Our hair clinics need a robotic hair transplant assistant station: a wheeled unit at the head of the treatment chair that brings each graft to the surgeon and keeps the screens in view.
Today an assistant carries grafts over in dishes; they dry out, get miscounted, and make the surgeon look away.

1. Twelve stations a year, built by a small workshop with plain machines that buys in cutting and machining. Aim for €15,000 each, bought equipment included, and no more than €2,000 for tooling in all.
2. It takes single grafts from the assistant, keeps them wet and in order, counts them, and hands each to the surgeon at least 700 mm away within 15 seconds. Staff can see them on the way.
3. The handover point moves under power: at least 350 mm in height, in under a minute, and at least 170 mm toward the patient. It stays put if power fails.
4. No powered movement may press on a person with more than 160 N.
5. Floor space is 1,800 × 850 mm over all powered travel, the display's support aside. Mass is 200 kg.
6. It carries our 27-inch display (4.6 kg, VESA 100), placed by hand up to 1.1 m from its support. A hand leaning on the display with 150 N must neither damage nor tip the station.
7. It also carries our vital signs monitor (4 kg, four M4 threads on a 60 mm circle) and a camera with a 1/4-20 thread.
8. The assistant needs a work surface that bears 10 kg.
9. Whatever the grafts touch, and whatever the forceps touch at handover, is new for each patient or comes off without tools for the autoclave. The rest is wiped with disinfectant.
10. Supply is 230 V, rated power 200 W, and the station must satisfy IEC 60601-1.

# The design

### A hand on the display sizes the structure

The arm chosen below is 780 + 465 mm long and the display 612 mm wide. A hand on its outer end is 780 + 465 + 306 = 1,551 mm from the post. With about 156 N·m from the arm's own weight, the post sees 150 × 1.551 + 156 = 390 N·m.

The lift's case is weight. I estimate 127 kg on the top stage, 23 kg on a middle stage that travels half as far, and 10 kg on the table: (127 + 11.5 + 10) × 9.81 = 1,460 N, or about 1,570 N with rail drag.

### Choices that shape the station

| Question | Chosen | Weighed | Why it loses |
|---|---|---|---|
| Moving grafts | Pocketed belt, one pocket per 25 mm | Shuttle tray | At the same 100 mm/s, 831 mm out and back takes 17 s; the belt brings a pocket every 0.25 s |
| Height | Three-stage column | Two stages | A 500 mm column less 400 mm of stroke leaves 100 mm: one 77.5 mm carriage per rail |
| Toward the patient | Cabinet slides on the pedestal | Roll the station | Its brakes would be off beside the patient |
| Display arm | Friction joints | Motor joints | More drives, against the €15,000 aim |
| Nose shell | Printed | Moulded | A mould breaks the €2,000 tooling limit |

### Keeping grafts wet and motors dry

A 9.5 mm aluminium plate divides the cabinet. Belts run on one side; motor and controller sit on the other, and leads pass through sealing grommets.

The graft belt has pockets 10 × 6 × 0.8 mm, each for one graft in a drop of saline. It runs from a rear drum to the nose, about 1 m from loading to pick-up, so 10 s. The idler that presses on the grafts' side is relieved 36 mm wide and 5 mm deep and touches only the belt's edges. Two optical sensors read index holes and grafts, to stop each pocket at the opening and count.

The motor sits low at the front, and a second belt takes its drive to the drum. Held to 1.6 N·m on a 47 mm radius, it pulls 34 N. This belt is 1,330 mm long when free and stretched onto a 1,365 mm path, 2.6%, so it needs no spring tensioner.

### Lifting 400 mm from a low pedestal

One 7 N·m worm motor turns two Tr18x4 screws through equal gears. Each turn raises the cabinet 8 mm; at 38% efficiency the push is 2π × 7 × 0.38 / 0.008 = 2,090 N, against 1,570 N needed. The motor's 75 rpm would give 10 mm/s but draw too much power, so the controller holds it to 49 rpm, 6.5 mm/s. The 4.5° lead angle makes the screws self-locking, so there is no brake.

With the arm out sideways, two carriages per rail, 85 mm apart, take the tilting load: (390 + 1,570 N × 0.065 m) / (2 × 0.085 m) = 2.9 kN each, modest for size 20, whose static rating is some 27 kN.

The lifted weight stands on two load cells. An obstacle takes weight off them, and the lift stops and backs off. Safety edges, a contact pad and the window switch also block the way down.

The slide needs about 40 N. A current limit holds its motor to about 140 N, which suits the 160 N rule.

### An arm that can be leaned on

- **Pivots:** 25 mm, alloy steel 42CrMo4. 390 N·m / 1,527 mm³ = 255 MPa, against 650 MPa if the bar is quenched and tempered, which the drawing has yet to ask for; S355 would leave a factor of only 1.4.
- **Post:** S355 tube, 41.3 × 3 mm. 390 N·m / 3,220 mm³ = 121 MPa, and 148 MPa across its screw holes, of 355 MPa.
- **Display head:** its friction gives way under a leaning hand until a pin stops it.

### Not tipping within 850 mm

With the arm out sideways, the nearest wheels may trail inward to 261 mm from the centre. The hand and arm overturn with 306 N·m; the other 195 kg hold with 195 × 9.81 × 0.261 = 499 N·m, a factor of 1.6. With castors under the pedestal's corners, 345 N·m would meet 260 N·m and the station would fall. So a 19 mm steel base reaches out on four legs.

With a hand on the display, the two castors on that side carry 1.9 kN together. With the cabinet forward, the front one takes about 1.1 kN, more than a 100 kg castor may bear. So all four are rated for 200 kg, or 1.96 kN: a factor of 1.8, and on an uneven floor one can bear even the whole 1.9 kN. They are to be proof-loaded. A longer trail would cost tipping margin.

### Materials and processes for twelve a year

| Pieces | Material | Process and what it asks |
|---|---|---|
| Base plate | S235 | Plasma cut; flat, tapped |
| Outer and inner column stages | S235 tube | Sawn, welded, then rail and carriage lands milled true |
| Middle stage | Aluminium 6061 bar | Sawn, milled |
| Pedestal covers | Aluminium 5052 | Laser, two bends per half; outer halves also hemmed, round a gap as wide as the sheet is thick |
| Cabinet frame | S235 square tube, 25.4 × 2.4 | Sawn, welded in a jig |
| Deck, floor, belt plate | Aluminium 6061, 9.5 mm | Laser, then drilled and reamed |
| Skins, table | Aluminium 5052 | Laser, simple bends |
| Post, booms | S355 tube | Sawn, drilled, welded |
| Shafts | Stainless 316 | Turned |
| Nip guard, gutter; pick bezel | Stainless 304; 430 | Laser; guard bent once, gutter twice |
| Nose hood, chin | PETG | Printed on a flat face, filled, painted |
| Base cowl | ABS | Vacuum formed over one cheap tool; needs draft |
| Window | Acrylic, 6.35 mm | Laser |

Rails, screws, motors, bearings, load cells, belts, castors, hinges and the 24 V equipment are bought.

### Power and cables

Mains ends at a 400 W medical supply inside earthed covers; everything else is fed from its 24 V. Hanging loops follow the lift, and a slack bow of five cables follows the slide. Display and camera leads run under sleeves along the arm.

### Building it and changing a belt

Base and column come first, then deck and slide, cabinet frame, conveyor, skins, post and arm. Unscrewed, the outer pedestal covers sink 3 mm and come out sideways, which opens the lift motor and supply.

Between patients the window opens and the nose pulls off its pins and magnets. Thumb screws free the nip guard and gutter, and two knobs let the nose pulley back 20 mm to slacken the belt.

### Check against the brief

| Need | Verdict |
|---|---|
| 1. Cost, tooling | Not costed; friction arm, printed nose and bent sheet serve it. Before release all parts have to be priced against €15,000, jigs and the cowl's tool against €2,000 |
| 2. Grafts | Distance met, 831 mm; time met on a clear belt, about 10 s, but longer when grafts queue (must the 15 s hold for those too? Then loading has to be paced to the surgeon); time missed for a graft still on the belt when the lift starts, since the belt then rests for up to 390 / 6.5 = 60 s, so it has to be emptied first; order met, one graft to a pocket; visibility met, through the window as far as the nose; counting and wetness to be tested |
| 3. Travel | Met: 350 mm in 54 s, of about 390 mm between the limit sensors, and 195 mm forward; self-locking |
| 4. 160 N | To be tested: slide 140 N, lift at most 120 N by estimate |
| 5. Space | Met: about 1,610 × 762 mm over travel and castor pedals, window shut |
| 5. Mass | Missed: about 212 kg |
| 6. Display | Reach met, 1,245 mm; tipping met, 1.6; castor rating met, 1.96 kN against 1.1 kN; arm's strength met only with tempered pivots; castors and welds to be proof-loaded |
| 7. Monitor, camera | Met: four M4 screws on a 60 mm circle, and a 1/4-20 stud; 4 kg at 340 mm bends the monitor's bar with 13 N·m, 33 MPa of 355 |
| 8. Table | Met: 10 kg at the worst corner bends one arm with 107 N·m, 69 MPa of 235 |
| 9. Hygiene | Tool-free removal met, but for the loading port's liner: belt and sponge are new, bezel, guard and gutter come off; disinfectant on painted prints to be tested |
| 10. Power | 230 V met by inlet and supply. 200 W to be tested: at full speed the lift would bring the 24 V side to 24 V × 9.9 A = 238 W, so it runs at 6.5 mm/s, with belt and slide at rest. At 1,570 N its motor then takes 3.8 A at about 16 V, 61 W, and all else 118 W. Losses of a tenth would fill the 200 W, so the computer dims the display from 30 to 20 W meanwhile: (61 + 118 - 10) / 0.9 = 188 W. The draw from the mains is to be measured; when the lift rests, the 24 V side takes at most 144 W |
| 10. IEC 60601-1 | To be tested: leakage currents, single faults and stability, with a risk file |

Weak spots, of which I accept only the long reach:

- Much of the excess mass is low and helps against tipping. Yet about 12 kg must go, though the pedestal covers are aluminium, 11 kg lighter than in steel. The base plate and collars must yield it, and the tipping factor falls to about 1.5. How much can be cut from them has to be worked out: each leg must still bear 1.9 kN at its castor, and the upper collar must keep the lift screws upright.
- The drum's crown lies 198 mm inside the rear wall, a long reach for loading.
- The loading port's liner is glued in and can only be wiped. Grafts may brush it, so it must become a steel one that lifts out for the autoclave.
- The lowest pick-up point is 1,400 mm up: right for a standing surgeon, high for a seated one. Do yours sit? Then the column or nose has to come down.

To the buyer: the model below doesn't have the lighter base plate and collars, the steel liner or the tempered pivots yet, and weighs 212 kg. That holds up its release, because it falls short of your brief.

design.py (build123d, millimetres) builds the pieces and their assembly, and ends with product, the parts list, where each made piece names the folder of its shop programs. Its other words: bodies: what moves as one, the first standing still; joins: how the copies of a body hold; joints: a tree, each at 0 in the pose drawn; stops: copies that meet at the end of a range; couples: gears, screws, belts and cables; cables: drawn only; order: each copy with the way it comes from, and how far; show: about six seconds of the product at work; carries: the load of its use; yearly: how many are made in a year; spec: the ratings, loads, sizes and flows of such a product; drives: what moves each axis; tools: tool points with their payload. Part 1 of 6:

FILE: design.py
"""Hair transplant station: a graft conveyor in a wedge cabinet that lifts and slides, with a display boom."""

from collections import defaultdict
from contextlib import contextmanager
from functools import cache
from math import acos, asin, atan2, cos, degrees, hypot, pi, radians, sin, sqrt, tan

from build123d import *


# ---------------------------------------------------------------- stock and standard sizes
COVER_T, SKIN_T, THIN_T, PLATE_T, THICK_T = 1.21, 1.9, 4.76, 9.53, 19.05
PITCH = {3: 0.5, 4: 0.7, 5: 0.8, 6: 1, 8: 1.25, 10: 1.5, 12: 1.75}
CLEAR = {3: 3.4, 4: 4.5, 5: 5.5, 6: 6.6, 8: 9, 10: 11, 12: 13.5}
SKIN_HOLE = CLEAR[6]  # for an M5 that meets a bent or welded piece
SINK = 2.24  # ISO 10642 head over its thread
INSERT_D, INSERT_L = 5, 6  # M4 heat-set insert
RIVET_NUTS = {4: (6, 3.5, 9.5), 5: (7, 4, 10.5)}  # hole, start of the thread, length
DOWEL_SEAT, DOWEL_WAY = ({d: round(d + fit, 2) for d in (4, 6, 8)} for fit in (-0.03, 0.02))  # reamed: pressed in, slipped over
DIAMOND_UNDER, DOWEL_GRIP = 0.05, 9  # the second dowel of a pair is a diamond pin with its head so much under size, which takes up the error in their pitch
LOCATING_PINS = {4: (12, 6, 1), 6: (16, DOWEL_GRIP, 1.5)}  # length, depth pressed in, the diamond pin's land
RAIL_W, RAIL_H, RAIL_PITCH, RAIL_SEAT = 20, 17.5, 60, 9  # size 20 profile rail
CARRIAGE_H, CARRIAGE_L, CARRIAGE_W, CARRIAGE_THREAD_L = 30, 77.5, 44, 6
LOW, HIGH = (Align.CENTER, Align.CENTER, Align.MIN), (Align.CENTER, Align.CENTER, Align.MAX)
FLIP = Rot(180, 0, 0)


def polar(r, angle, x=0, y=0):
    return x + r * cos(radians(angle)), y + r * sin(radians(angle))


def slope(angle):
    return tan(radians(angle))


def corners(x, y):
    return [(x, y), (-x, y), (-x, -y), (x, -y)]


def pair(x, y):
    return [(x, -y), (x, y)]


def circle(r, count, start=0, x=0, y=0):
    return [polar(r, start + 360 * k / count, x, y) for k in range(count)]


def shifted(at, points):
    return [(at[0] + x, at[1] + y) for x, y in points]


def up(z, points):
    """Places on the level z whose own z points up: mouths of holes, seats of screws."""
    return [Pos(x, y, z) for x, y in points]


def down(z, points):
    return [Pos(x, y, z) * FLIP for x, y in points]


def sideways(x, y, z, heading):
    return Pos(x, y, z) * Rot(0, 0, heading) * Rot(0, 90, 0)


def on(place, places, gap=0):
    """The places of a piece as they lie in the product, lifted by what the screw grips."""
    return [place * p * Pos(0, 0, gap) for p in places]


def side(y):
    """Frame of a flat that lies in the side view at y: its x and y are the product's x and z, its z points at the viewer."""
    return Pos(0, y, 0) * Rot(90, 0, 0)


# ---------------------------------------------------------------- base
CASTOR_H, CASTOR_WHEEL_D, CASTOR_TRAIL, CASTOR_PEDAL_REACH = 100, 75, 24, 95
CASTORS = corners(422, 285)
BASE_TOP = CASTOR_H + THICK_T
BASE_QUARTER = [(290, 110, 60), (459, 269, 30), (416, 324, 30), (200, 170, 60)]
COWL_SKIRT = [(345, 0), (352, 70), (385, 135), (445, 205), (480, 265), (465, 325), (405, 342), (335, 300), (255, 250), (140, 222), (0, 215)]
COWL_CROWN = [(296, 0), (296, 45), (295, 90), (292, 128), (284, 158), (268, 177), (245, 184), (210, 186), (155, 186), (85, 186), (0, 186)]
COWL_SKIRT_Z = 90
COWL_LEVELS = [(76, -0.045), (COWL_SKIRT_Z, -0.015), (110, 0.03), (127, 0.1), (139, 0.25), (149, 0.46), (162, 0.68), (178, 0.85), (191, 0.97), (197, 1.04)]  # height, share of the way from skirt to crown
COWL_T, COWL_TOP, COWL_OPENING, COWL_OPENING_R = 3, COWL_LEVELS[-1][0], (516, 296), 6
COWL_COLLAR, COWL_DRAFT, COWL_FLARE, COWL_EDGE_R = 7, 4, 6, 3
COWL_POSTS = corners(278, 80)

# ---------------------------------------------------------------- lift
LIFT_STROKE, LEAD = 400, 4
STAGE_W, STAGE_DEPTH, STAGE_WALL, STAGE_R, MIDDLE_DEPTH = 152.4, 50.8, 6.35, 12.7, 38.1  # two tubes, and a bar between them
LAND, LAND_RELIEF = 1.35, 0.5  # milled off under rails and carriages
STAGE_STEP = (STAGE_DEPTH + MIDDLE_DEPTH) / 2 + CARRIAGE_H - 2 * LAND
MIDDLE_Y = 31
INNER_Y, OUTER_Y = MIDDLE_Y - STAGE_STEP, MIDDLE_Y + STAGE_STEP
LIFT_RAIL_X, LIFT_RAIL_Z, LIFT_RAIL_L, LIFT_CARRIAGES_Z = 40, 312, 364, (370, 455)
LIFT_RAIL_HOLES = [(k - 2.5) * RAIL_PITCH for k in range(6)]
CARRIAGE_HOLES, KEY_WAY = corners(18, 16), 10
STAGE_Z = BASE_TOP + PLATE_T
OUTER_STAGE_TOP, LOWER_COLLAR_Z, UPPER_COLLAR_Z = 496, 420, 500
COLLAR_TOP = UPPER_COLLAR_Z + PLATE_T
COLLAR_SCREWS, COLLAR_DOWELS = [(x, MIDDLE_Y) for x in (-40, 0, 40)], [(x, MIDDLE_Y) for x in (-66, 66)]
GUSSET_Y, GUSSET = OUTER_Y - 10, (140, 100)
FOOT_SPAN, FOOT_SCREWS, FOOT_DOWELS = ((-115, 115), (-74, 140)), [(x, y) for x in (-100, 100) for y in (55, 122)], [(-100, -50), (100, -50)]
HEAD_SPAN, HEAD_SCREWS, HEAD_DOWELS = ((-105, 105), (-74, 60)), [(x, y) for x in (-90, 90) for y in (-58, 44)], [(-90, 0), (90, 0)]
SCREW_D, SCREW_L = 18, 303  # Tr18x4
JOURNAL_D, JOURNAL_THREAD_L, DRIVE_END_D, DRIVE_END_FLAT, DRIVE_END_L = 12, 24, 10, 9, 75
NUT_D, NUT_L, NUT_FLANGE_D, NUT_FLANGE_T, NUT_BOLT_R = 28, 23, 48, 12, 19
NUT_SEAT = NUT_D + 0.6  # the nut finds its place on the screw before it is tightened
THRUST_D, THRUST_W = 32, 15.9  # 3201 double row angular contact bearing
HOUSING_D, HOUSING_H, HOUSING_BOLT_R, HOUSING_WAY = 56, 19, 22, 26
GEAR_MODULE, GEAR_TEETH, GEAR_BACKLASH, GEAR_HUB_D, GEAR_HUB_H, GEAR_W = 1.5, 40, 0.15, 26, 14, 12
STAGE_SCREW_AT = (170, 65)  # lifts the middle stage on the base
DECK_SCREW_AT = (STAGE_SCREW_AT[0], STAGE_SCREW_AT[1] - GEAR_MODULE * GEAR_TEETH)  # lifts the deck on the middle stage
ROD_D, ROD_SPAN = 15.875, 45
RODS = [(DECK_SCREW_AT[0] + s * ROD_SPAN, DECK_SCREW_AT[1]) for s in (-1, 1)]
CELL_D, CELL_H, CELL_THREAD_L = 32, 25, 12  # a load cell on each push rod; the two weigh all that is lifted
YOKE_Z = UPPER_COLLAR_Z - LIFT_STROKE / 2 - NUT_L
YOKE_OUTLINE = [(-58, 25, 8), (-58, -25, 8), (-14, -25, 6), (-14, -58, 8), (14, -58, 8), (14, -25, 6), (58, -25, 8), (58, 25, 8)]
WORM_EARS, WORM_EAR_T, WORM_H, WORM_OFFSET, WORM_STANDOFF = [polar(50, 0), polar(50, 200)], 6, 40, 35, 55
GUARD_R, GUARD_H, GUARD_WALL, GUARD_SCREWS = 33.5, 53.6, 2, [(STAGE_SCREW_AT[0] + s * 42, 35) for s in (-1, 1)]
SENSOR_D, SENSOR_GAP = 12, 1.5
TOP_SENSOR_AT, BOTTOM_SENSOR_AT = (DECK_SCREW_AT[0], DECK_SCREW_AT[1] - 47), (225, 105)
STAGE_EARTHS_AT, BASE_EARTH_AT = [(-86, 56), (-248, -20)], (-244, -60)

# ---------------------------------------------------------------- pedestal covers
PEDESTAL = (540, 320)
COVER_STEP, COVER_R, COVER_SEAM, OUTER_T = 7, 2, 1, 1.52
COVER_GAUGES = (OUTER_T, COVER_T, COVER_T)
HEM_H, HEM_RELIEF = 10, 10  # inside the outer covers' lower edges
GLIDE, GLIDES_X, GLIDE_Y = (7, 40, 1.5), (-200, 0, 200), 70  # on the hems, 0.9 off the middle cover
SEAM_STRIP, SEAM_STRIP_Z, SEAM_SCREWS = (280, 44, 2.66), 440, [p for z in (-125, 0, 125) for p in pair(z, 12)]
OUTER_COVER_Z, MIDDLE_COVER_Z = (287, 671), (213, 513)  # the outer covers end behind the skirts, too close under the cabinet's floor for a finger
COVER_DROP = 3  # unscrewed, the outer covers sink so far and pass under the skirts
INNER_COVER_Z = (121, 433)
EDGE_W, EDGE_H, EDGE_LEAD_Y = 4.5, 8, 130  # the safety edge is the lowest strip of the middle cover
INLET_AT, INLET_CUTOUT, INLET_SCREW_SPAN = (50, 550), (28, 48), 20
COVER_EARTH_AT, BOOT_SPAN, BOOT_WALL, BOOT_NECK, BOOT_STRETCH = (100, 590), (-8, -50), 2.4, 16, 0.9

# ---------------------------------------------------------------- deck and slide
FRAME_Z = 687
FLOOR_Z = FRAME_Z - PLATE_T
SLIDE_RANGE = (-135, 65)
RAIL_L, RAIL_Y = 520, 130
CARRIAGES = [(x, y) for x in (-85, 155) for y in (-RAIL_Y, RAIL_Y)]
RAIL_HOLES = [k * RAIL_PITCH for k in range(-4, 5)]
RAIL_DOWELS = [(x, -RAIL_Y + RAIL_W / 2 + 2) for x in (-210, 210)]  # the near rail lies against them
DECK_TOP = FLOOR_Z - CARRIAGE_H
DECK_Z = DECK_TOP - PLATE_T
HEAD_Z = DECK_Z - PLATE_T
SLIDE_Y, SLIDE_DROP = -100, 29  # the screw's axis, under the deck
SLIDE_Z = DECK_Z - SLIDE_DROP
BEARING_WALL_X, MOTOR_WALL_X, WALL_W, WALL_SCREW_SPAN, WALL_DOWEL_SPAN = 198, 306, 54, 9, 21  # front faces
SLIDE_MOTOR_BOLT_R, SLIDE_MOTOR_PILOT = 17.5, 22
BLOCK_X, BLOCK_L, BLOCK_W, BLOCK_NECK, BLOCK_SCREW_SPAN = 100, 31.75, 50, 20, 9
BUFFER_D, BUFFER_H = 20, 15
BUFFERS = [(BLOCK_X - BLOCK_L + SLIDE_RANGE[0] - BUFFER_D / 2, SLIDE_Y + 4), (BLOCK_X + SLIDE_RANGE[1] + BUFFER_D / 2, SLIDE_Y + 4)]
COUPLING_D, COUPLING_L, COUPLING_SCREWS = 25, 34, (6, 28)
SLIDE_SENSORS = [(-130, -60), (130, -60)]  # their targets stay inside the covers
SLIDE_TARGET_LAG = 4  # at the buffer a target's middle is so far short of its sensor, which its edge has just switched
SLIDE_TARGETS = [(x - end - way * SLIDE_TARGET_LAG, y) for (x, y), end, way in zip(SLIDE_SENSORS, SLIDE_RANGE, (-1, 1))]
SUPPLY_AT, SUPPLY_SIZE, SUPPLY_HOLES, SUPPLY_EAR_T = (-205, -55), (97, 160, 38), corners(35, 86), 2
SENSOR_BOX_AT, SENSOR_BOX, SENSOR_BOX_HOLES = (-184, 112), (138, 24, 18), [(-64, 0), (64, 0)]
SENSOR_PORTS = [(14 * k - 49, 0) for k in range(8)]
AMPLIFIER_AT, AMPLIFIER, AMPLIFIER_HOLES = (DECK_SCREW_AT[0], 72), (68, 28, 16), [(-29, 0), (29, 0)]
DECK_EARTHS_AT, DECK_WAY_AT = [(-248, 52), (-135, 62), (-192, 56)], (-60, 91)
PAN_END, PAN_W, PAN_Z, PAN_SCREWS_X = 430, 260, (583, 669), (325, 400)  # the black box under the overhang
PAN_STAY_D, PAN_STAY_AT, PAD_T, PAD_LEAD_AT = 9.525, (419, 596), 5, (330, 20)
PAN_LID_RISE, PAN_LID_SCREWS = 22, shifted((350, 0), corners(60, 60))  # 6 under the cabinet's floor: no finger gets between
DECK_WAY, RISERS = (30, 24), {"earth": (-17, 4), "supply": (-9, 6), "lift motor": (0, 7), "deck signals": (9, 6), "slide motor": (17, 6)}  # place in the row, diameter
FLOOR_WAY, FLOOR_GUARD_H = (SLIDE_RANGE[1] - SLIDE_RANGE[0] + DECK_WAY[0], DECK_WAY[1] + 2), 12

# ---------------------------------------------------------------- cabinet
CABINET_W, SKIRT_Z = 370, 670
REAR_X, REAR_L, TOP_L, NOSE_L = -343, 390, 972, 176
TOP_RISE, FRONT_LEAN = 26, 16
NOSE_MITRE = (TOP_RISE + FRONT_LEAN) / 2
TUBE, TUBE_WALL, TUBE_R = 25.4, 2.4, 3.4
FRAME_Y = CABINET_W / 2 - SKIN_T
RING_Y = FRAME_Y - TUBE / 2
HEEL = (REAR_X, FRAME_Z)
SHOULDER = (REAR_X, FRAME_Z + REAR_L)
PEAK = polar(TOP_L, TOP_RISE, *SHOULDER)
NOSE = polar(NOSE_L, TOP_RISE - 90, *PEAK)
FRONT_L = (NOSE[1] - FRAME_Z) / cos(radians(FRONT_LEAN))
TOE = polar(FRONT_L, -90 - FRONT_LEAN, *NOSE)
BOTTOM_L = TOE[0] - REAR_X
PROFILE = [HEEL, SHOULDER, PEAK, NOSE, TOE]
HEADINGS = [90, TOP_RISE, TOP_RISE - 90, -90 - FRONT_LEAN, 180]
# Each face of the frame has its own axes: x along it, clockwise in the side view, y across, z outward.
REAR_FACE, TOP_FACE, NOSE_FACE, FRONT_FACE, BOTTOM_FACE = [Pos(x, 0, z) * Rot(0, -a, 0) for (x, z), a in zip(PROFILE, HEADINGS)]
BEVEL = 20  # along the top edge of both side panels; the frame lies so far under the top skins
ROOF = TOP_FACE * Pos(0, 0, -BEVEL)
FRAME_FACES = [REAR_FACE, ROOF, NOSE_FACE, FRONT_FACE, BOTTOM_FACE]
FACE_NAMES = ["rear", "top", "nose", "front", "bottom"]
PANEL_SCREWS = dict(zip(FACE_NAMES, ([356], [955], [], [130, 410], [21, 383, 746])))
REAR_SKIN_SCREWS, FRONT_COVER_SCREWS, FLOOR_SCREWS = (45, 135, 265, 335), (270, 450, 590), (110, 470, 650)
SKIN_SCREWS = dict(zip(FACE_NAMES, (REAR_SKIN_SCREWS, (), (), FRONT_COVER_SCREWS, FLOOR_SCREWS)))
REAR_COVER_SCREWS, TOP_SKIN_SCREWS, HOOD_TUBE, CHIN_TUBE, TABLE_TUBE = (55, 322), (575, 925), 60, 205, 158
CROSS_TUBES = [(REAR_FACE, TABLE_TUBE), *((ROOF, s) for s in REAR_COVER_SCREWS + TOP_SKIN_SCREWS), (NOSE_FACE, HOOD_TUBE), (FRONT_FACE, CHIN_TUBE), (BOTTOM_FACE, 60), (BOTTOM_FACE, 725)]
CROSS_HOLE_Y = 100
LUG_TUBES, DOWEL_TUBES = (0, 3, 4, 6, 7, 8), (0, 6)
LUG_W, LUG_L, LUG_DOWEL, LUG_HOLE, LUG_EARTH, LUG_WAY = 20, 50, 16, 29, 42, 7.5
PANEL_FLANGE, SKIN_R = 15, 2.5
TOP_SKIN_W = CABINET_W - 2 * BEVEL - 4
FRONT_COVER_SPAN, FRONT_COVER_H, FRONT_COVER_BASE = (220, 668), 45, 158
SOCKET_AT = (505, 90)
BAFFLE_SPAN, BAFFLE_W = (252, 606), 130
HATCH_SPAN, HATCH_W, HATCH_LAP = (185, 375), 230, 20
HATCH_STUDS = pair(HATCH_SPAN[0] + HATCH_LAP, (HATCH_W - HATCH_LAP) / 2) + pair(HATCH_SPAN[1] - HATCH_LAP / 2, (HATCH_W - HATCH_LAP) / 2)
STUD_NECK, STUD_HEAD, HATCH_LIFT, FINGER_D = 7, 10, 9, 22
TABLE_L, TABLE_W, TABLE_R, TABLE_ARM_L, TABLE_ARM_Y, TABLE_SCREWS = 375, 720, 120, 330, 60, (60, 300)
FAN_AT, FAN, FAN_T, FAN_HOLES = (250, 1130), 80, 25, corners(35.75, 35.75)
FILTER, FILTER_T, FILTER_EAR_T, MAT_D, MAT_T = 86, 10, 2, 76, 8

# Window: offsets from the frame's faces and corner radii, from the heel round.
WINDOW_INSET, WINDOW_RADII, WINDOW_LAP, WINDOW_T = (23, 44, 8, 23, 24), (50, 58, 60, 120, 60), 20, 6.35
WINDOW_SWING = 150  # the open pane ends 70 over the floor with the lift down
HINGES_X, HINGE_Z, HINGE, HINGE_KNUCKLE, HINGE_LEAF_T, HINGE_HOLES = (-164, 256), 707, 50, 10, 4, (15, 13)
HINGE_STRIP_X, HINGE_STRIP_Z, HINGE_STRIP_SCREWS = (-260, 350), (711, 743), [(x, 727) for x in (-230, -40, 130, 320)]
HINGE_STRIP_T = 6.35
HINGE_SPACER_W, HINGE_SPACER_T = 25.4, WINDOW_T + HINGE_STRIP_T
HINGE_Y = -CABINET_W / 2 - HINGE_SPACER_T - HINGE_KNUCKLE / 2
GRIPS, GRIP_L, GRIP_H, GRIP_INSET, GRIP_LIP = (207, 762), 105, 42, 36, 14
CATCHES, CATCH_DEPTH, CATCH_SPAN, STRIKE, STRIKE_SPAN = (556, GRIPS[1]), 55, 31, (46, 14), 14  # the second catch lies behind the front grip
DOOR_SWITCH_AT, DOOR_SWITCH_SPAN = (GRIPS[0], CATCH_DEPTH), 14  # behind the rear grip
DOOR_MAGNET_SHIFT = 6  # along the switch: the magnet faces one blade of the reed

# Covers on the top and the nose, in the axes of their faces.
REAR_COVER_END, TOP_SKIN_START = 345, 540
PORT_AT, PORT, PORT_DEPTH = (226, 0), (145, 110), 40
PORT_LEDGE, PORT_PLAY = 4, 1
POD_L, POD_W, POD_SCREWS, BUTTON_X, BUTTON_HOLE = 138, 90, pair(86, 30), 29, 22.3
PRINT_WALL, PRINT_LAND, GLUE_GAP = 3, 2.5, 0.1
HOOD_BASE, HOOD_CREST, HOOD_H, HOOD_BROW, CHIN_Z, CHIN_X = 172, 118, 50, (24, 27), 1135, 649
PICK_SPAN, PICK_W, BEZEL_LAP, BEZEL_T = (104, 174), 76, 18, COVER_T
NOSE_PIN_D, NOSE_PIN_L, NOSE_MAGNET_Y = 8, 10, 117
LEVER_AT, LEVER_REACH, LEVER_WAY = (78, -138), 95, 20
LEVER_SEAT, LEVER_L, LEVER_BRACKET_W = -4, 20, 28

# ---------------------------------------------------------------- conveyor, in the side view
BELT_PLATE_Y, BELT_PLATE_INSET = 60, TUBE + 3
BULKHEAD_Y, BULKHEAD_LAP, BULKHEAD_PLAY, BEAD = BELT_PLATE_Y + PLATE_T, 6, 1, 4
LUG_Y = BULKHEAD_Y + COVER_T
RIB_SPAN, RIB_GAP, RIB_SEAL_T = (BULKHEAD_Y - 2.5, BULKHEAD_Y + 3.5), 2, 3  # the nose's share of the bulkhead
BELT_W, BELT_T, PULLEY_W, RIM = 48, 1.5, 56, 3
BAR_Y, AXLE_COLLAR = -22, 4  # front face of the bars that carry the graft belt's pulleys
GRAFT_Y = BAR_Y - AXLE_COLLAR - PULLEY_W / 2
POCKET, POCKET_PITCH, IDLER_RELIEF = (10, 6, 0.8), 25, (36, 5)
EYE, EYE_GAP, EYE_HOLES, INDEX_D = (32, 20, 12), 8, [(-12.5, 6), (12.5, 6)], 3  # two belt sensors side by side, over the index holes and the pockets
EYE_STANDOFF = BAR_Y - GRAFT_Y - 1.5 * EYE[2]
SPACER_D, SPACER_L = 19.05, BELT_PLATE_Y - BAR_Y - PLATE_T
TRACK_STEP = SPACER_L  # from the return belt to the graft belt
DRUM_AT, DRUM_R = (-145, 918), 55
TENSION_IDLER_AT, IDLER_R = (-15, 989), 22
NOSE_IDLER_AT, NOSE_BAR_L, NOSE_BAR_RISE, NOSE_BAR_SCREWS = (400, 1168), 242, 45, (60, 140)
NOSE_PULLEY_AT = polar(NOSE_BAR_L, NOSE_BAR_RISE, *NOSE_IDLER_AT)
NOSE_BAR_HEAD = [(-54, -60), (-75, -21, 8), (-20, 6, 10), (-20, 86, 6), (20, 86, 6), (20, 0)]  # from the nose pulley's axis
NOSE_BAR_RELEASE = 20  # drawn back so far, it gives the graft belt 39 of slack
WIPER_IDLER_AT, RETURN_PULLEY_AT, RETURN_R = (110, 947), (357, 799), 47
RETURN_BELT_L = 1330  # inside, when free: it is stretched onto its pulleys
TENSION_BAR_L, TENSION_BAR_SCREWS, ARM_SCREWS, ADJUST = 184, (126, 166), (72, 104), 12
ROLLER_BORE, ROLLER_D, ROLLER_W = 12, 28, 8  # 6001 bearing
ROLLER_SEAT = ROLLER_D - 0.08
CAP_D, CAP_T, CAP_LAND, SHAFT_D, SHAFT_COLLAR_D, DRUM_KEY_WAY = 26, 3, 1, 20, 26, 8.5
DRUM_BEARING_D, DRUM_BEARING_W, SHAFT_THREAD_END = 47, 20.6, 29  # 3204 double row angular contact bearing
DRUM_HOUSING_D, DRUM_HOUSING_H, DRUM_BOLT_R, DRUM_WAY = 72, 24, 29.5, 40
WIPER_AT, WIPER_L, WIPER_W, FELT_T = 80, 50, 68, 6  # along the return belt, from its idler
WIPER_RUN = Vector(*RETURN_PULLEY_AT) - Vector(*WIPER_IDLER_AT)
WIPER_FALL = -degrees(atan2(WIPER_RUN.Y, WIPER_RUN.X) + asin((RETURN_R - IDLER_R) / WIPER_RUN.length))
GUIDE_AT, GUIDE_RISE, GUIDE_L, GUIDE_W, GUIDE_LIP, GUIDE_SCREWS = (395, 1115), 37, 322, 158, 10, (100, 180)
NIP_GUARD_AT, NIP_GUARD_L, NIP_GUARD_W, NIP_GUARD_SCREWS, NIP_GUARD_STEP = (-55, 973), 130, 150, (24, 118), 4  # its edge lies 4 over each belt
SPONGE, SPONGE_ANGLE, SPONGE_PRESS, SPONGE_BLADE = (56, 20, BELT_W), 235, 0.5, (40, 140)
SHELF_LEG, SHELF_EDGE, SHELF_SCREW_Y = 26, 12, 17
LAMP_AT, LAMP_L = (620, 90), 500  # along the top face, and under it
LOADING_LAMP_AT, LOADING_LAMP_L = (165, 90), 150
BOARD_AT, BOARD, BOARD_T, BOARD_STANDOFF = (235, 1010), (190, 120), 1.6, 10
BOARD_HOLES = corners(BOARD[0] / 2 - 5, BOARD[1] / 2 - 5) + pair(0, BOARD[1] / 2 - 5)
BOARD_PLUGS = {
    "supply": (66, -52), "lift motor": (-24, -52), "slide motor": (-54, -52), "conveyor motor": (-76, -52),
    "computer power": (87, -26), "monitor power": (87, -10), "display power": (87, 6), "stop": (18, 12),
    "deck signals": (66, 52), "lamp": (40, 52), "fan": (26, 52), "door": (13, 52), "computer": (-14, 52), "jog": (-56, 52), "pedal": (-76, 52),
    "loading lamp": (26, 41), "pocket sensor": (-26, 52), "graft sensor": (-39, 52)}
LEAD_WAY_D, LEAD_WAYS = 14, {  # each lead passes the belt plate in a grommet of its own: face, along it, under it
    "loading lamp": (TOP_FACE, 68, 104), "stop": (TOP_FACE, 105, 66), "door": (TOP_FACE, 129, 66), "lamp": (TOP_FACE, 356, 66),
    "computer": (TOP_FACE, 455, 66), "computer power": (TOP_FACE, 479, 66), "monitor power": (TOP_FACE, 503, 66), "display power": (TOP_FACE, 527, 66),
    "graft sensor": (TOP_FACE, 869, 66), "pocket sensor": (TOP_FACE, 893, 66), "jog": (FRONT_FACE, 180, 46)}
PLATE_EARTHS_AT, PANEL_EARTH_AT, POST_GRIP_AT = [(0, 1010), (45, 1120)], (20, 1160), (128, 1160)
RISER_CLAMP_AT, RISER_CLAMP, RISER_CLAMP_HOLES, RISER_LEVEL = (DECK_WAY_AT[0] - sum(SLIDE_RANGE) / 2, 890), (76, 16, 22), [(-31, 0), (31, 0)], 14
TUB_AT, TUB = (-200, -28), (176, 162, 100)  # gastronorm GN 1/6
TRAY_AT, TRAY, TRAY_FOOT_H = (156, TUB_AT[1]), (530, 162, 20), 30  # gastronorm GN 2/4
TRAY_FEET = shifted(TRAY_AT, corners(130, 40))

# ---------------------------------------------------------------- post, box and monitor
POST_X, POST_Z, POST_FLANGE_D = 78, 1329, 120
POST_SCREWS, POST_DOWELS, POST_WAY_AT, POST_WAY_D = corners(35, 35), [(-44, 0), (0, 44)], (42, 0), 22
SHELF, SHELF_HOLES, CHEEK_Y = 126, corners(52, 52), 52
FOOT_BASE_SPAN, FOOT_BASE_W, FOOT_TOP_X, FOOT_TOP_W, FOOT_CHAMFER = (332, 548), 320, (-75, 68), 144, 14
STRAP_DROP, STRAP_W, FOOT_SCREW_SEAT = 22, 20, 20
BOOM_D, BOOM_WALL, BOOM_INSERT_D = 41.275, 3, 34.925
CLAMP_TAIL, CLAMP_NOSE, CLAMP_W, CLAMP_SLIT, CLAMP_SCREW_X, CLAMP_END_Y, CLAMP_TOP_HOLES = 55, 42, 56, 6, 32, 19, pair(-43, 8)
CLAMP_BORE, CLAMP_LEAD_IN = BOOM_D + 0.3, 0.8  # passes over the coated post
BOX_HEADING, BOX_W, BOX_DEPTH, BOX_CHAMFER = 33, 200, 115, 32
BOX_Z, BOX_LID_PROUD, BOX_CLAMPS_Z = (1341, 1633), 7, (1385, 1450)
BOX_BACK_X = -CLAMP_TAIL - PLATE_T
BOX_REAR_X = -CLAMP_TAIL - BOX_DEPTH
BOX_SIDE_SCREWS_Z, BOX_REAR_SCREWS_Y, BOX_LID_SCREWS_Y, BOX_WAY_AT, BOX_WAY_D = (1378, 1590), 36, 70, (-90, -20), 32
COMPUTER, COMPUTER_Z, COMPUTER_HOLES = (117, 112, 40), 1440, corners(37.5, 37.5)  # VESA 75
COMPUTER_SOCKETS = {"display": (-26, 15, 6), "camera": (-7, 13, 6), "power": (9, 9, 9), "serial": (25, 13, 6), "monitor": (41, 13, 6)}  # place in its top, width, depth
MONITOR_BAR_Z, MONITOR_BAR_L, MONITOR_BAR_W, MONITOR_HEADING, MONITOR_SWING = 1488, 340, 40, -34, 45
HUB_D, HUB_H, HUB_FLANGE_D, HUB_FLANGE_T, HUB_SPIGOT_D, HUB_HOLES = 50, 9, 76, 5, 16, circle(30, 4, 45)
HUB_WASHER_T, HUB_NUT_D, HUB_NUT_H = 3, 36, 16
HUB_RECESS_D, HUB_RECESS_DEPTH, HUB_SPANNER_DEPTH = 20.5, 2.8, 6  # a disc spring and its washer lie in the nut
MONITOR, MONITOR_FRONT, MONITOR_SCREEN = (310, 272, 140), 65, (246, 188)

# ---------------------------------------------------------------- booms and display
BOOM_Z, BOOM_L, BOOM_HEADING, BOOM_TUBE_END, BOOM_KNOBS, BOOM_KNOB_L = 1868, 780, 17, 600, (240, 520), 8
BOOM_PINS, BOOM_PIN_D, BOOM_PIN_L = (300, 570), 6, 40
ELBOW_STEP, OUTER_BOOM_L, OUTER_BOOM_HEADING = 90, 465, -58
ROOT_SWING, DROP_SWING, TILT_SWING, ROLL_SWING = 90, 90, 20, 15
ELBOW_SWING, ELBOW_BIAS = 126, 25  # toward the cabinet the elbow stops before the display meets the nose
KNUCKLE_D, KNUCKLE_LEG, KNUCKLE_SEAT, BARREL_SEAT, SEAT_PLAY = 50, 50, 10, 15, 0.2
KNUCKLE_RIM_D, KNUCKLE_RIM_H = 53, 6
PIVOT_D, BUSH_D, BUSH_L, BUSH_FLANGE_D, BUSH_FLANGE_T = 25, 26, 25, 30, 0.5
SLEEVE_L, SLEEVE_COLLAR, SLEEVE_SCREW_Z, SLEEVE_SCREWS, BARREL_L = 60, 12, -30, (45, 135, 225, 315), 82
STOP_R, STOP_D, STOP_L, STOP_SLOT_W, STOP_SLOT_DEPTH = 19.3, 8, 28, 8.4, 8
SMALL_STOP_D, KNUCKLE_PIN_DEPTH, TILT_PIN_DEPTH = 6, 20, 14
SWIVEL_DROP = KNUCKLE_LEG + BUSH_FLANGE_T  # from a boom's axis to the top of the sleeve that it turns in
SPIGOT_D = BOOM_D - 2 * BOOM_WALL - 0.25
CABLE_DROP, WRAP_T, WRAP_GRIP = 28, 2, 0.2
POST_SPIRAL, DROP_SPIRAL = (15, 142), (12, 82)  # bore, length
DISPLAY, DISPLAY_DEPTH, DISPLAY_Z, DISPLAY_REACH = (612, 365), 42, 1512, 104
DISPLAY_HEADING, DISPLAY_ROLL = -133, 8
VESA_HOLES, VESA_PLATE, VESA_T = corners(50, 50), 120, 7.94  # VESA 100
TILT_NECK, TILT_TONGUE, TILT_FLATS, TILT_SPIGOT, TILT_PIN_R = 64, 16, 26, 40, 30
TILT_SHOULDER, BOLT_WAY, LINING_D, LINING_T = TILT_NECK - 4, 8.1, 28, 1.6
BRACKET_LEGS, BRACKET_Z, CONE_H, TILT_CONES = (50.8, 76.2), (-18, 50), 2.5, 5
BRACKET_REACH = DISPLAY_REACH - DISPLAY_DEPTH - VESA_T - LINING_T
ARM_CLAMP_AT, ARM_BALL, ARM_HEADING, ARM_ROD, ARM_FALL, ARM_RISE = 728, (-42, -55), -16, 228, 37, 73
ARM_SWING, CAMERA_SEAT, CAMERA_HEADING = 180, (312, 0, 204), -80


# ================================================================ sketches and features
def rounded_wire(points):
    """A closed wire through (x, y) or (x, y, size): a size over 0 rounds that corner, one under 0 chamfers it."""
    runs = []
    for k, (x, y, *rest) in enumerate(points):
        here, size = Vector(x, y), rest[0] if rest else 0
        back, ahead = ((Vector(*points[j % len(points)][:2]) - here).normalized() for j in (k - 1, k + 1))
        half = radians(back.get_angle(ahead)) / 2
        cut = size / tan(half) if size > 0 else -size
        middle = here + (back + ahead).normalized() * (size / sin(half) - size) if size > 0 else None
        runs.append((here + back * cut, middle, here + ahead * cut))
    edges = []
    for (start, middle, end), (following, _, _) in zip(runs, runs[1:] + runs[:1]):
        if middle is not None:
            edges.append(Edge.make_three_point_arc(start, middle, end))
        elif (end - start).length > 1e-6:
            edges.append(Edge.make_line(start, end))
        if (following - end).length > 1e-6:
            edges.append(Edge.make_line(end, following))
    return Wire(edges)


class Contour(BaseSketchObject):
    """A polygon with rounded or chamfered corners."""

    def __init__(self, points, mode=Mode.ADD):
        area = sum(a[0] * b[1] - a[1] * b[0] for a, b in zip(points, [*points[1:], points[0]]))
        super().__init__(Face(rounded_wire(points if area > 0 else points[::-1])), mode=mode)


class Bent(Contour):
    """The section of a bent sheet: the points run along one face, the metal lies to their left, r is the inside radius."""

    def __init__(self, points, t, r, mode=Mode.ADD):
        ways = [(Vector(*b) - Vector(*a)).normalized() for a, b in zip(points, points[1:])]
        near, far = [], []
        for point, before, after in zip(points, ways[:1] + ways, ways + ways[-1:]):
            turn, mean = before.cross(after).Z, (before + after).normalized()
            other = Vector(*point) + Vector(-mean.Y, mean.X) * (t / mean.dot(before))
            radii = (0, 0) if abs(turn) < 1e-9 else (r + t, r) if turn > 0 else (r, r + t)
            near.append((*point, radii[0]))
            far.append((other.X, other.Y, radii[1]))
        super().__init__(near + far[::-1], mode)


def belt_wire(wheels, grow=0):
    """The way of a belt round wheels (x, y, r), clockwise; a negative r presses on it from outside."""
    wheels = [(x, y, r + grow) for x, y, r in wheels]
    normals = [degrees(atan2(b[1] - a[1], b[0] - a[0]) + acos((a[2] - b[2]) / hypot(b[0] - a[0], b[1] - a[1]))) for a, b in zip(wheels, wheels[1:] + wheels[:1])]
    edges = []
    for k, (x, y, r) in enumerate(wheels):
        wrap = -((normals[k - 1] - normals[k]) % 360) if r > 0 else (normals[k] - normals[k - 1]) % 360
        edges.append(Edge.make_three_point_arc(*(polar(r, normals[k - 1] + wrap * f, x, y) for f in (0, 0.5, 1))))
        x2, y2, r2 = wheels[(k + 1) % len(wheels)]
        edges.append(Edge.make_line(polar(r, normals[k], x, y), polar(r2, normals[k], x2, y2)))
    return Wire(edges)


class Hull(BaseSketchObject):
    """What a belt round these circles encloses."""

    def __init__(self, wheels, grow=0, mode=Mode.ADD):
        face = Face(belt_wire(wheels, grow))
        super().__init__(face if face.normal_at().Z > 0 else -face, mode=mode)


def inset_profile(insets, radii=(0,) * 5):
    """The cabinet's side outline with each face moved in by its inset."""
    points = []
    for k, (x, z) in enumerate(PROFILE):
        (ax, az), (bx, bz) = polar(1, HEADINGS[k - 1] - 90), polar(1, HEADINGS[k] - 90)
        det = ax * bz - az * bx
        points.append((x + (insets[k - 1] * bz - insets[k] * az) / det, z + (ax * insets[k] - bx * insets[k - 1]) / det, radii[k]))
    return points


def under(face, along, depth):
    """Where a point under one of the frame's faces lies in the side view."""
    point = (face * Pos(along, 0, -depth)).position
    return point.X, point.Z


def square_to(face, along, depth):
    """That point as a place in the side view, with its x along the face and its y outward."""
    way = Plane(face).x_dir
    return Pos(*under(face, along, depth)) * Rot(0, 0, degrees(atan2(way.Z, way.X)))


def drill(d, places, depth):
    with Locations(*places):
        Cylinder(d / 2, depth, align=HIGH, mode=Mode.SUBTRACT)


def tap_blind(m, places, depth):
    drill(m, places, depth)
    drill(m - PITCH[m], places, depth + 3 * PITCH[m])


def countersink(m, places, depth):
    drill(CLEAR[m], places, depth)
    with Locations(*places):
        Cone(m / 2, SINK * m / 2, (SINK - 1) * m / 2, align=HIGH, mode=Mode.SUBTRACT)


def holes(d, points):
    """Round holes in the sketch at hand."""
    with Locations(*points):
        Circle(d / 2, mode=Mode.SUBTRACT)


def slots(length, width, points, angle=0):
    with Locations(*points):
        SlotCenterToCenter(length, width, rotation=angle, mode=Mode.SUBTRACT)


def keyholes(studs, play=0.2):
    """The piece hangs toward -x on these studs, and comes off them when it is lifted."""
    slots(HATCH_LIFT, STUD_NECK + 2 * play, shifted((-play - HATCH_LIFT / 2, 0), studs))
    holes(STUD_HEAD + 1, shifted((-HATCH_LIFT, 0), studs))


def block(x, y, z, mode=Mode.ADD):
    """A box between the ends of three spans."""
    with Locations(tuple(sum(span) / 2 for span in (x, y, z))):
        Box(*(abs(b - a) for a, b in (x, y, z)), mode=mode)


def boss(d, places, height):
    with Locations(*places):
        Cylinder(d / 2, height, align=LOW)


def turn(points):
    """Revolves a half section (radius, z, corner) about z."""
    with BuildSketch(Plane.XZ) as section:
        Contour(points)
    revolve(section.sketch, Axis.Z)


def hexagon(flats, z, height, mode=Mode.ADD):
    with BuildSketch(Plane.XY.offset(z)) as section:
        RegularPolygon(flats / 2, 6, major_radius=False)
    extrude(section.sketch, height, mode=mode)


def ring(bore, outside, height, z=0):
    with BuildPart() as part:
        boss(outside, [Pos(0, 0, z)], height)
        drill(bore, [Pos(0, 0, z + height)], height)
    return part.part


def thread(d, start, end, male=False, pitch=None):
    return {"male": male, "d": d, "pitch": pitch or PITCH[d], "from": [round(v, 3) for v in start], "to": [round(v, 3) for v in end]}


def tapped(d, places, depth, pitch=None):
    return [thread(d, p.position, (p * Pos(0, 0, -depth)).position, pitch=pitch) for p in places]


# ================================================================ base
def make_base_plate():
    half = BASE_QUARTER + [(-x, y, r) for x, y, r in BASE_QUARTER[::-1]]
    with BuildPart() as part:
        with BuildSketch():
            Contour(half + [(-x, -y, r) for x, y, r in half])
        extrude(amount=THICK_T)
        drill(12, up(THICK_T, CASTORS), THICK_T)
        drill(6, up(THICK_T, COWL_POSTS), THICK_T)
        drill(10, up(THICK_T, FOOT_SCREWS), THICK_T)
        drill(DOWEL_SEAT[6], up(THICK_T, FOOT_DOWELS), THICK_T)
    return part.part


def cowl_points(share):
    quarter = [(a + (c - a) * share, b + (d - b) * share) for (a, b), (c, d) in zip(COWL_SKIRT, COWL_CROWN)]
    half = quarter + [(-x, y) for x, y in quarter[-2::-1]]
    return [Vector(x, y) for x, y in half + [(x, -y) for x, y in half[-2:0:-1]]]


def cowl_sections(wall=0):
    """The sections of the cowl's inside, or of the skin that lies a wall's thickness outside it."""
    sections = []
    for (z, share), below, above in zip(COWL_LEVELS, COWL_LEVELS[:1] + COWL_LEVELS, COWL_LEVELS[1:] + COWL_LEVELS[-1:]):
        rim, rise, points = cowl_points(share), wall * min(1, max(0, 4 * share)), []
        for k, (lower, upper) in enumerate(zip(cowl_points(below[1]), cowl_points(above[1]))):
            outward = (rim[(k + 1) % len(rim)] - rim[k - 1]).cross(Vector(0, 0, 1)).normalized()
            run = (lower - upper).dot(outward) / (above[0] - below[0])
            points.append(rim[k] + outward * (wall * hypot(1, run) - run * rise) + Vector(0, 0, z + rise))
        sections.append(Face(Wire([Edge.make_spline(points, periodic=True, parameters=list(range(len(points) + 1)))])))
    return sections


def cowl_dome(wall=0, mode=Mode.ADD):
    with BuildPart(mode=Mode.PRIVATE) as dome:
        loft(cowl_sections(wall))
        fillet(dome.faces().sort_by(Axis.Z)[-1].edges(), COWL_EDGE_R + wall)
    add(dome.part, mode=mode)


def cowl_collar(wall, height, mode=Mode.ADD):
    """The rim that stands up round the column, under the middle cover; it flares into the crown."""
    flare, x, y = COWL_FLARE - wall, *(v / 2 + wall for v in COWL_OPENING)
    with BuildPart(mode=Mode.PRIVATE) as collar:
        block((-x - flare - 1, x + flare + 1), (-y - flare - 1, y + flare + 1), (COWL_TOP + wall - 1, COWL_TOP + wall))
        with BuildSketch(Plane.XY.offset(COWL_TOP + wall)) as section:
            RectangleRounded(2 * x, 2 * y, COWL_OPENING_R + wall)
        extrude(section.sketch, height - wall, taper=COWL_DRAFT)
        fillet(collar.faces().filter_by(Plane.XY).sort_by(Axis.Z)[1].inner_wires()[0].edges(), flare)
    add(collar.part, mode=mode)


def make_base_cowl():
    with BuildPart() as part:
        cowl_dome(COWL_T)
        split(bisect_by=Plane.XY.offset(COWL_SKIRT_Z), keep=Keep.TOP)
        cowl_dome(0, Mode.SUBTRACT)
        cowl_collar(COWL_T, COWL_COLLAR)
        cowl_collar(0, COWL_COLLAR, Mode.SUBTRACT)
        drill(CLEAR[6], up(COWL_TOP + COWL_T, COWL_POSTS), 2 * COWL_T)
    return part.part


# ================================================================ lift column
# The inner and the middle stage each carry two profile rails on the far face; the carriages sit on the near face of the stage behind.
LIFT_RAILS = [(s * LIFT_RAIL_X, LIFT_RAIL_Z) for s in (-1, 1)]
LIFT_CARRIAGES = [(x, z) for x, _ in LIFT_RAILS for z in LIFT_CARRIAGES_Z]
LIFT_RAIL_SCREWS = [(x, z + along) for x, z in LIFT_RAILS for along in LIFT_RAIL_HOLES]
LIFT_CARRIAGE_SCREWS = [(x + across, z + along) for x, z in LIFT_CARRIAGES for along, across in CARRIAGE_HOLES]
RAIL_LAND, CARRIAGE_LAND = (LIFT_RAIL_X - RAIL_W / 2, 50), (LIFT_RAIL_X - CARRIAGE_W / 2, 63)  # shoulder, width
RUN_OUT = (STAGE_Z - 35, UPPER_COLLAR_Z + 35)
INNER_LAND_Z, OUTER_LAND_Z = (RUN_OUT[0], LIFT_RAIL_Z + LIFT_RAIL_L / 2), (LIFT_CARRIAGES_Z[0] - CARRIAGE_L / 2, RUN_OUT[1])
CARRIAGE_GRIP, COUNTERBORE_D = 30, 10
STAGE_HOLD = (60, 185, 310)  # each stage is screwed down through these holes while its lands are milled


def on_land(depth, s, points, out=0):
    """Places (x, z) on the lands of a stage's near (-1) or far (1) face."""
    return [sideways(x, s * (depth / 2 - LAND + out), z - STAGE_Z, 90 * s) for x, z in points]


def land_middles(shoulder, width):
    """The front shoulder is the reference edge; the rear one stands clear."""
    return shoulder + width / 2, LAND_RELIEF - shoulder - width / 2


def lands(depth, s, land, levels):
    with BuildSketch(Plane.XZ.offset(s * (LAND - depth / 2))) as section:
        with Locations(*((x, sum(levels) / 2 - STAGE_Z) for x in land_middles(*land))):
            SlotCenterToCenter(levels[1] - levels[0], land[1], rotation=90)
    extrude(section.sketch, LAND, dir=(0, s, 0), mode=Mode.SUBTRACT)


def hold_holes(depth):
    drill(CLEAR[6], [sideways(0, depth / 2, z, 90) for z in STAGE_HOLD], depth)


def stage_tube(top):
    with BuildSketch() as section:
        RectangleRounded(STAGE_W, STAGE_DEPTH, STAGE_R)
        RectangleRounded(STAGE_W - 2 * STAGE_WALL, STAGE_DEPTH - 2 * STAGE_WALL, STAGE_R - STAGE_WALL, mode=Mode.SUBTRACT)
    extrude(section.sketch, top - STAGE_Z)
    hold_holes(STAGE_DEPTH)


def make_outer_stage():
    """The carriages' screws go in through the holes in its far wall."""
    with BuildPart() as part:
        stage_tube(OUTER_STAGE_TOP)
        lands(STAGE_DEPTH, -1, CARRIAGE_LAND, OUTER_LAND_Z)
        drill(CLEAR[5], on_land(STAGE_DEPTH, -1, LIFT_CARRIAGE_SCREWS), STAGE_WALL)
        drill(KEY_WAY, on_land(STAGE_DEPTH, 1, LIFT_CARRIAGE_SCREWS, LAND), STAGE_WALL)
    return part.part


def make_middle_stage():
    top = Pos(0, -MIDDLE_Y, UPPER_COLLAR_Z - STAGE_Z)
    with BuildPart() as part:
        Box(STAGE_W, MIDDLE_DEPTH, UPPER_COLLAR_Z - STAGE_Z, align=LOW)
        hold_holes(MIDDLE_DEPTH)
        lands(MIDDLE_DEPTH, -1, CARRIAGE_LAND, RUN_OUT)
        lands(MIDDLE_DEPTH, 1, RAIL_LAND, RUN_OUT)
        tap_blind(5, on_land(MIDDLE_DEPTH, 1, LIFT_RAIL_SCREWS), 10)
        drill(CLEAR[5], on_land(MIDDLE_DEPTH, -1, LIFT_CARRIAGE_SCREWS), CARRIAGE_GRIP)
        drill(COUNTERBORE_D, on_land(MIDDLE_DEPTH, 1, LIFT_CARRIAGE_SCREWS, LAND), MIDDLE_DEPTH - LAND - CARRIAGE_GRIP)
        tap_blind(8, on(top, up(0, COLLAR_SCREWS)), 18)
        drill(DOWEL_SEAT[6], on(top, up(0, COLLAR_DOWELS)), 10)
    return part.part


def make_inner_stage():
    with BuildPart() as part:
        stage_tube(HEAD_Z)
        lands(STAGE_DEPTH, 1, RAIL_LAND, INNER_LAND_Z)
        drill(5, on_land(STAGE_DEPTH, 1, LIFT_RAIL_SCREWS), STAGE_WALL)
    return part.part


def rectangle(x, y, r):
    return [(x[0], y[0], r), (x[1], y[0], r), (x[1], y[1], r), (x[0], y[1], r)]


def end_plate(spans, tube_y, *drillings):
    with BuildPart() as part:
        with BuildSketch():
            Contour(rectangle(*spans, 10))
            holes(20, [(0, tube_y)])  # vent
            for d, points in drillings:
                holes(d, points)
        extrude(amount=PLATE_T)
    return part.part


def make_column_foot():
    return end_plate(FOOT_SPAN, OUTER_Y, (CLEAR[10], FOOT_SCREWS), (DOWEL_WAY[6], FOOT_DOWELS))


def make_column_head():
    return end_plate(HEAD_SPAN, INNER_Y, (10, HEAD_SCREWS), (DOWEL_SEAT[6], HEAD_DOWELS))


def cover_size(step):
    """Outside of the outer (0), middle (1) or inner (2) cover."""
    return [v - 2 * step * COVER_STEP for v in PEDESTAL]


def cover_room(step):
    return [v - 2 * COVER_GAUGES[step] for v in cover_size(step)]


def cover_screws(step, z, sides=(-1, 1)):
    """Screws of the near (-1) and far (1) half of a cover, on the edge of the plate that carries it."""
    x, y = (v / 2 for v in cover_room(step))
    ends = (-1, 1) if step else (-1,)
    return [p for s in sides for p in [sideways(e * (x - 14), s * y, z, 90 * s) for e in (-1, 1)] + [sideways(e * x, s * 110, z, 90 - 90 * e) for e in ends]]

def make_lower_collar():
    """Open to the near side, where the other stages, the yoke and the cable loops pass."""
    x, y = (v / 2 for v in cover_room(2))
    arm, tube, side_end, back = x - 22, STAGE_W / 2 + 0.15, OUTER_Y - STAGE_DEPTH / 2 + STAGE_R, OUTER_Y + STAGE_DEPTH / 2 + 0.15
    with BuildPart() as part:
        with BuildSketch():
            Contour([(-x, -y, 5), (-x, y, 5), (x, y, 5), (x, -y, 5), (arm, -y, 3), (arm, 35, 10), (114, 35, 10), (114, 70, 10), (tube, side_end - 6), (tube, back, STAGE_R),
                     (-tube, back, STAGE_R), (-tube, side_end - 6), (-114, side_end - 6, 5), (-114, 122, 10), (-arm, 122, 20), (-arm, -y, 3)])
            holes(18, FOOT_SCREWS[1::2])  # for the driver
            holes(NUT_SEAT, [STAGE_SCREW_AT])
            holes(5, circle(NUT_BOLT_R, 3, 90, *STAGE_SCREW_AT) + [BASE_EARTH_AT])
            holes(8, [BOTTOM_SENSOR_AT])
        extrude(amount=PLATE_T)
        tap_blind(5, cover_screws(2, PLATE_T / 2), 10)
    return part.part


def make_collar_gusset():
    """Carries the stage screw's nut to the outer stage."""
    with BuildPart() as part:
        with BuildSketch():
            Contour([(0, 0, -8), (0, -GUSSET[1]), (10, -GUSSET[1]), (GUSSET[0], -10), (GUSSET[0], 0)])
        extrude(amount=PLATE_T)
    return part.part


def make_upper_collar():
    with BuildPart() as part:
        with BuildSketch():
            RectangleRounded(*cover_room(1), 5)
            Contour(rectangle((-STAGE_W / 2 - 5, STAGE_W / 2 + 5), (INNER_Y - STAGE_DEPTH / 2 - 5, MIDDLE_Y - MIDDLE_DEPTH / 2 - 5), 8), Mode.SUBTRACT)
            with Locations((-168, 0)):
                RectangleRounded(130, 245, 20, mode=Mode.SUBTRACT)
            slots(8, 8, [(-cover_room(1)[0] / 2, EDGE_LEAD_Y)])
            holes(CLEAR[8], COLLAR_SCREWS)
            holes(DOWEL_WAY[6], COLLAR_DOWELS)
            holes(HOUSING_WAY, [STAGE_SCREW_AT, DECK_SCREW_AT])
            holes(ROD_D + 4, RODS)
            for at in (STAGE_SCREW_AT, DECK_SCREW_AT):
                holes(5, circle(HOUSING_BOLT_R, 4, 45, *at))
                holes(DOWEL_SEAT[4], circle(HOUSING_BOLT_R, 2, 0, *at))  # these give the gears their distance
            holes(5, shifted(STAGE_SCREW_AT, WORM_EARS) + STAGE_EARTHS_AT)
            holes(SENSOR_D, [TOP_SENSOR_AT, BOTTOM_SENSOR_AT])
            holes(4, GUARD_SCREWS)
        extrude(amount=PLATE_T)
        tap_blind(5, cover_screws(1, PLATE_T / 2), 10)
    return part.part


def bearing_housing(seat, width, outside, height, bolt_r):
    """Its lip holds a bearing's outer ring down on the plate, where two dowels place it."""
    lip = seat / 2 - 2
    with BuildPart() as part:
        turn([(seat / 2, 0, -0.5), (outside / 2, 0, -0.5), (outside / 2, height, -0.5), (lip, height), (lip, width), (seat / 2, width)])
        drill(CLEAR[5], up(height, circle(bolt_r, 4, 45)), height)
        drill(DOWEL_WAY[4], down(0, circle(bolt_r, 2)), 8)
    return part.part


def make_bearing_housing():
    return bearing_housing(THRUST_D, THRUST_W, HOUSING_D, HOUSING_H, HOUSING_BOLT_R)


def make_drum_housing():
    return bearing_housing(DRUM_BEARING_D, DRUM_BEARING_W, DRUM_HOUSING_D, DRUM_HOUSING_H, DRUM_BOLT_R)


def gear_face():
    pitch_r = GEAR_MODULE * GEAR_TEETH / 2
    base_r, root_r, tip_r = pitch_r * cos(radians(20)), pitch_r - 1.25 * GEAR_MODULE, pitch_r + GEAR_MODULE
    involute = lambda r: tan(acos(base_r / r)) - acos(base_r / r)
    half = lambda r: degrees((pi * GEAR_MODULE / 2 - GEAR_BACKLASH) / (2 * pitch_r) + involute(pitch_r) - involute(max(r, base_r)))
    edges, step = [], 360 / GEAR_TEETH
    for a in (k * step for k in range(GEAR_TEETH)):
        rising, falling = ([polar(r, a + s * half(r)) for r in (root_r, pitch_r, tip_r)] for s in (-1, 1))
        edges += [Edge.make_three_point_arc(*rising), Edge.make_line(rising[2], falling[2]), Edge.make_three_point_arc(*falling[::-1]), Edge.make_line(falling[0], polar(root_r, a + step - half(root_r)))]
    return Face(Wire(edges))


GEAR_SET_SCREW = sideways(GEAR_HUB_D / 2, 0, GEAR_HUB_H / 2, 0)


def make_lift_gear():
    with BuildPart() as part:
        with BuildSketch(Plane.XY.offset(GEAR_HUB_H)):
            add(gear_face())
        extrude(amount=GEAR_W)
        boss(GEAR_HUB_D, [Pos()], GEAR_HUB_H)
        drill(DRIVE_END_D + 0.02, [Pos(0, 0, GEAR_HUB_H + GEAR_W)], GEAR_HUB_H + GEAR_W)
        drill(5, [GEAR_SET_SCREW], GEAR_HUB_D / 2)
    return part.part


def make_gear_guard():
    """Keeps the grease on the gears, and cables and fingers out."""
    wheels = [(*at, GUARD_R) for at in (STAGE_SCREW_AT, DECK_SCREW_AT)]
    with BuildPart() as part:
        with BuildSketch():
            Hull(wheels, GUARD_WALL)
            Hull([(*at, 5.5) for at in GUARD_SCREWS])
            holes(CLEAR[4], GUARD_SCREWS)
            holes(DRIVE_END_D + 2, [STAGE_SCREW_AT, DECK_SCREW_AT])
        extrude(amount=GUARD_H)
        with BuildSketch():
            Hull(wheels)
        extrude(amount=GUARD_H - GUARD_WALL, mode=Mode.SUBTRACT)
    return part.part


def make_lift_yoke():
    with BuildPart() as part:
        with BuildSketch():
            Contour(YOKE_OUTLINE)
            holes(NUT_SEAT, [(0, 0)])
            holes(5, circle(NUT_BOLT_R, 3))
            holes(CLEAR[8], [(-ROD_SPAN, 0), (ROD_SPAN, 0)])
        extrude(amount=PLATE_T)
    return part.part


ROD_L = DECK_Z - CELL_H - YOKE_Z - PLATE_T


def tapped_rod(d, length, m=8):
    with BuildPart() as part:
        boss(d, [Pos()], length)
        tap_blind(m, [Pos(0, 0, length), FLIP], 18)
    return part.part


def make_push_rod():
    return tapped_rod(ROD_D, ROD_L)


# ================================================================ pedestal covers
def half_round(size, s):
    x, y = (v / 2 for v in size)
    return [(s * x, s * COVER_SEAM / 2), (s * x, s * y), (-s * x, s * y), (-s * x, s * COVER_SEAM / 2)]


def cover_half(step, span, s):
    """Adds the near (-1) or far (1) half of a cover to the part at hand."""
    with BuildSketch() as section:
        Bent(half_round(cover_size(step), s), COVER_GAUGES[step], COVER_R)
    extrude(section.sketch, span[1] - span[0])


def nested_cover(step, span, plate_z):
    with BuildPart() as part:
        cover_half(step, span, -1)
        drill(SKIN_HOLE, on(Pos(), cover_screws(step, plate_z + PLATE_T / 2 - span[0], [-1]), COVER_T), COVER_T)
    return part.part


def make_inner_cover():
    return nested_cover(2, INNER_COVER_Z, LOWER_COLLAR_Z)


def make_middle_cover():
    return nested_cover(1, MIDDLE_COVER_Z, UPPER_COLLAR_Z)


INLET_PLACE = Pos(-PEDESTAL[0] / 2, *INLET_AT) * Rot(0, -90, 0) * Rot(0, 0, 90)
INLET_SCREWS = up(0, [(-INLET_SCREW_SPAN, 0), (INLET_SCREW_SPAN, 0)])
COVER_EARTHS = {s: sideways(-PEDESTAL[0] / 2, s * COVER_EARTH_AT[0], COVER_EARTH_AT[1], 0) for s in (-1, 1)}
SEAMS = [sideways(e * cover_room(0)[0] / 2, 0, SEAM_STRIP_Z, 90 + 90 * e) for e in (-1, 1)]
HEM_R = 1.5 * OUTER_T  # outside


def seam_screws(s):
    return [p for seam in SEAMS for p in on(seam, down(-OUTER_T, SEAM_SCREWS)) if s * p.position.Y > 0]


def glides(s):
    x, y, z = *(v / 2 - 2 * HEM_R for v in PEDESTAL), OUTER_COVER_Z[0] + (HEM_H + HEM_R) / 2
    return [sideways(at, s * y, z, -90 * s) for at in GLIDES_X] + [sideways(e * x, s * GLIDE_Y, z, 90 + 90 * e) for e in (-1, 1)]


def hem(start, end):
    """Folds the foot of a wall inward, to the left of its way from start to end."""
    t, way = OUTER_T, Vector(*end) - Vector(*start)
    with BuildSketch(Plane(Vector(*start), x_dir=Vector(-way.Y, way.X), z_dir=way)) as section:
        Contour([(0, HEM_R), (0, 0, HEM_R), (3 * t, 0, HEM_R), (3 * t, HEM_H), (2 * t, HEM_H), (2 * t, t, t / 2), (t, t, t / 2), (t, HEM_R)])
    extrude(section.sketch, way.length)
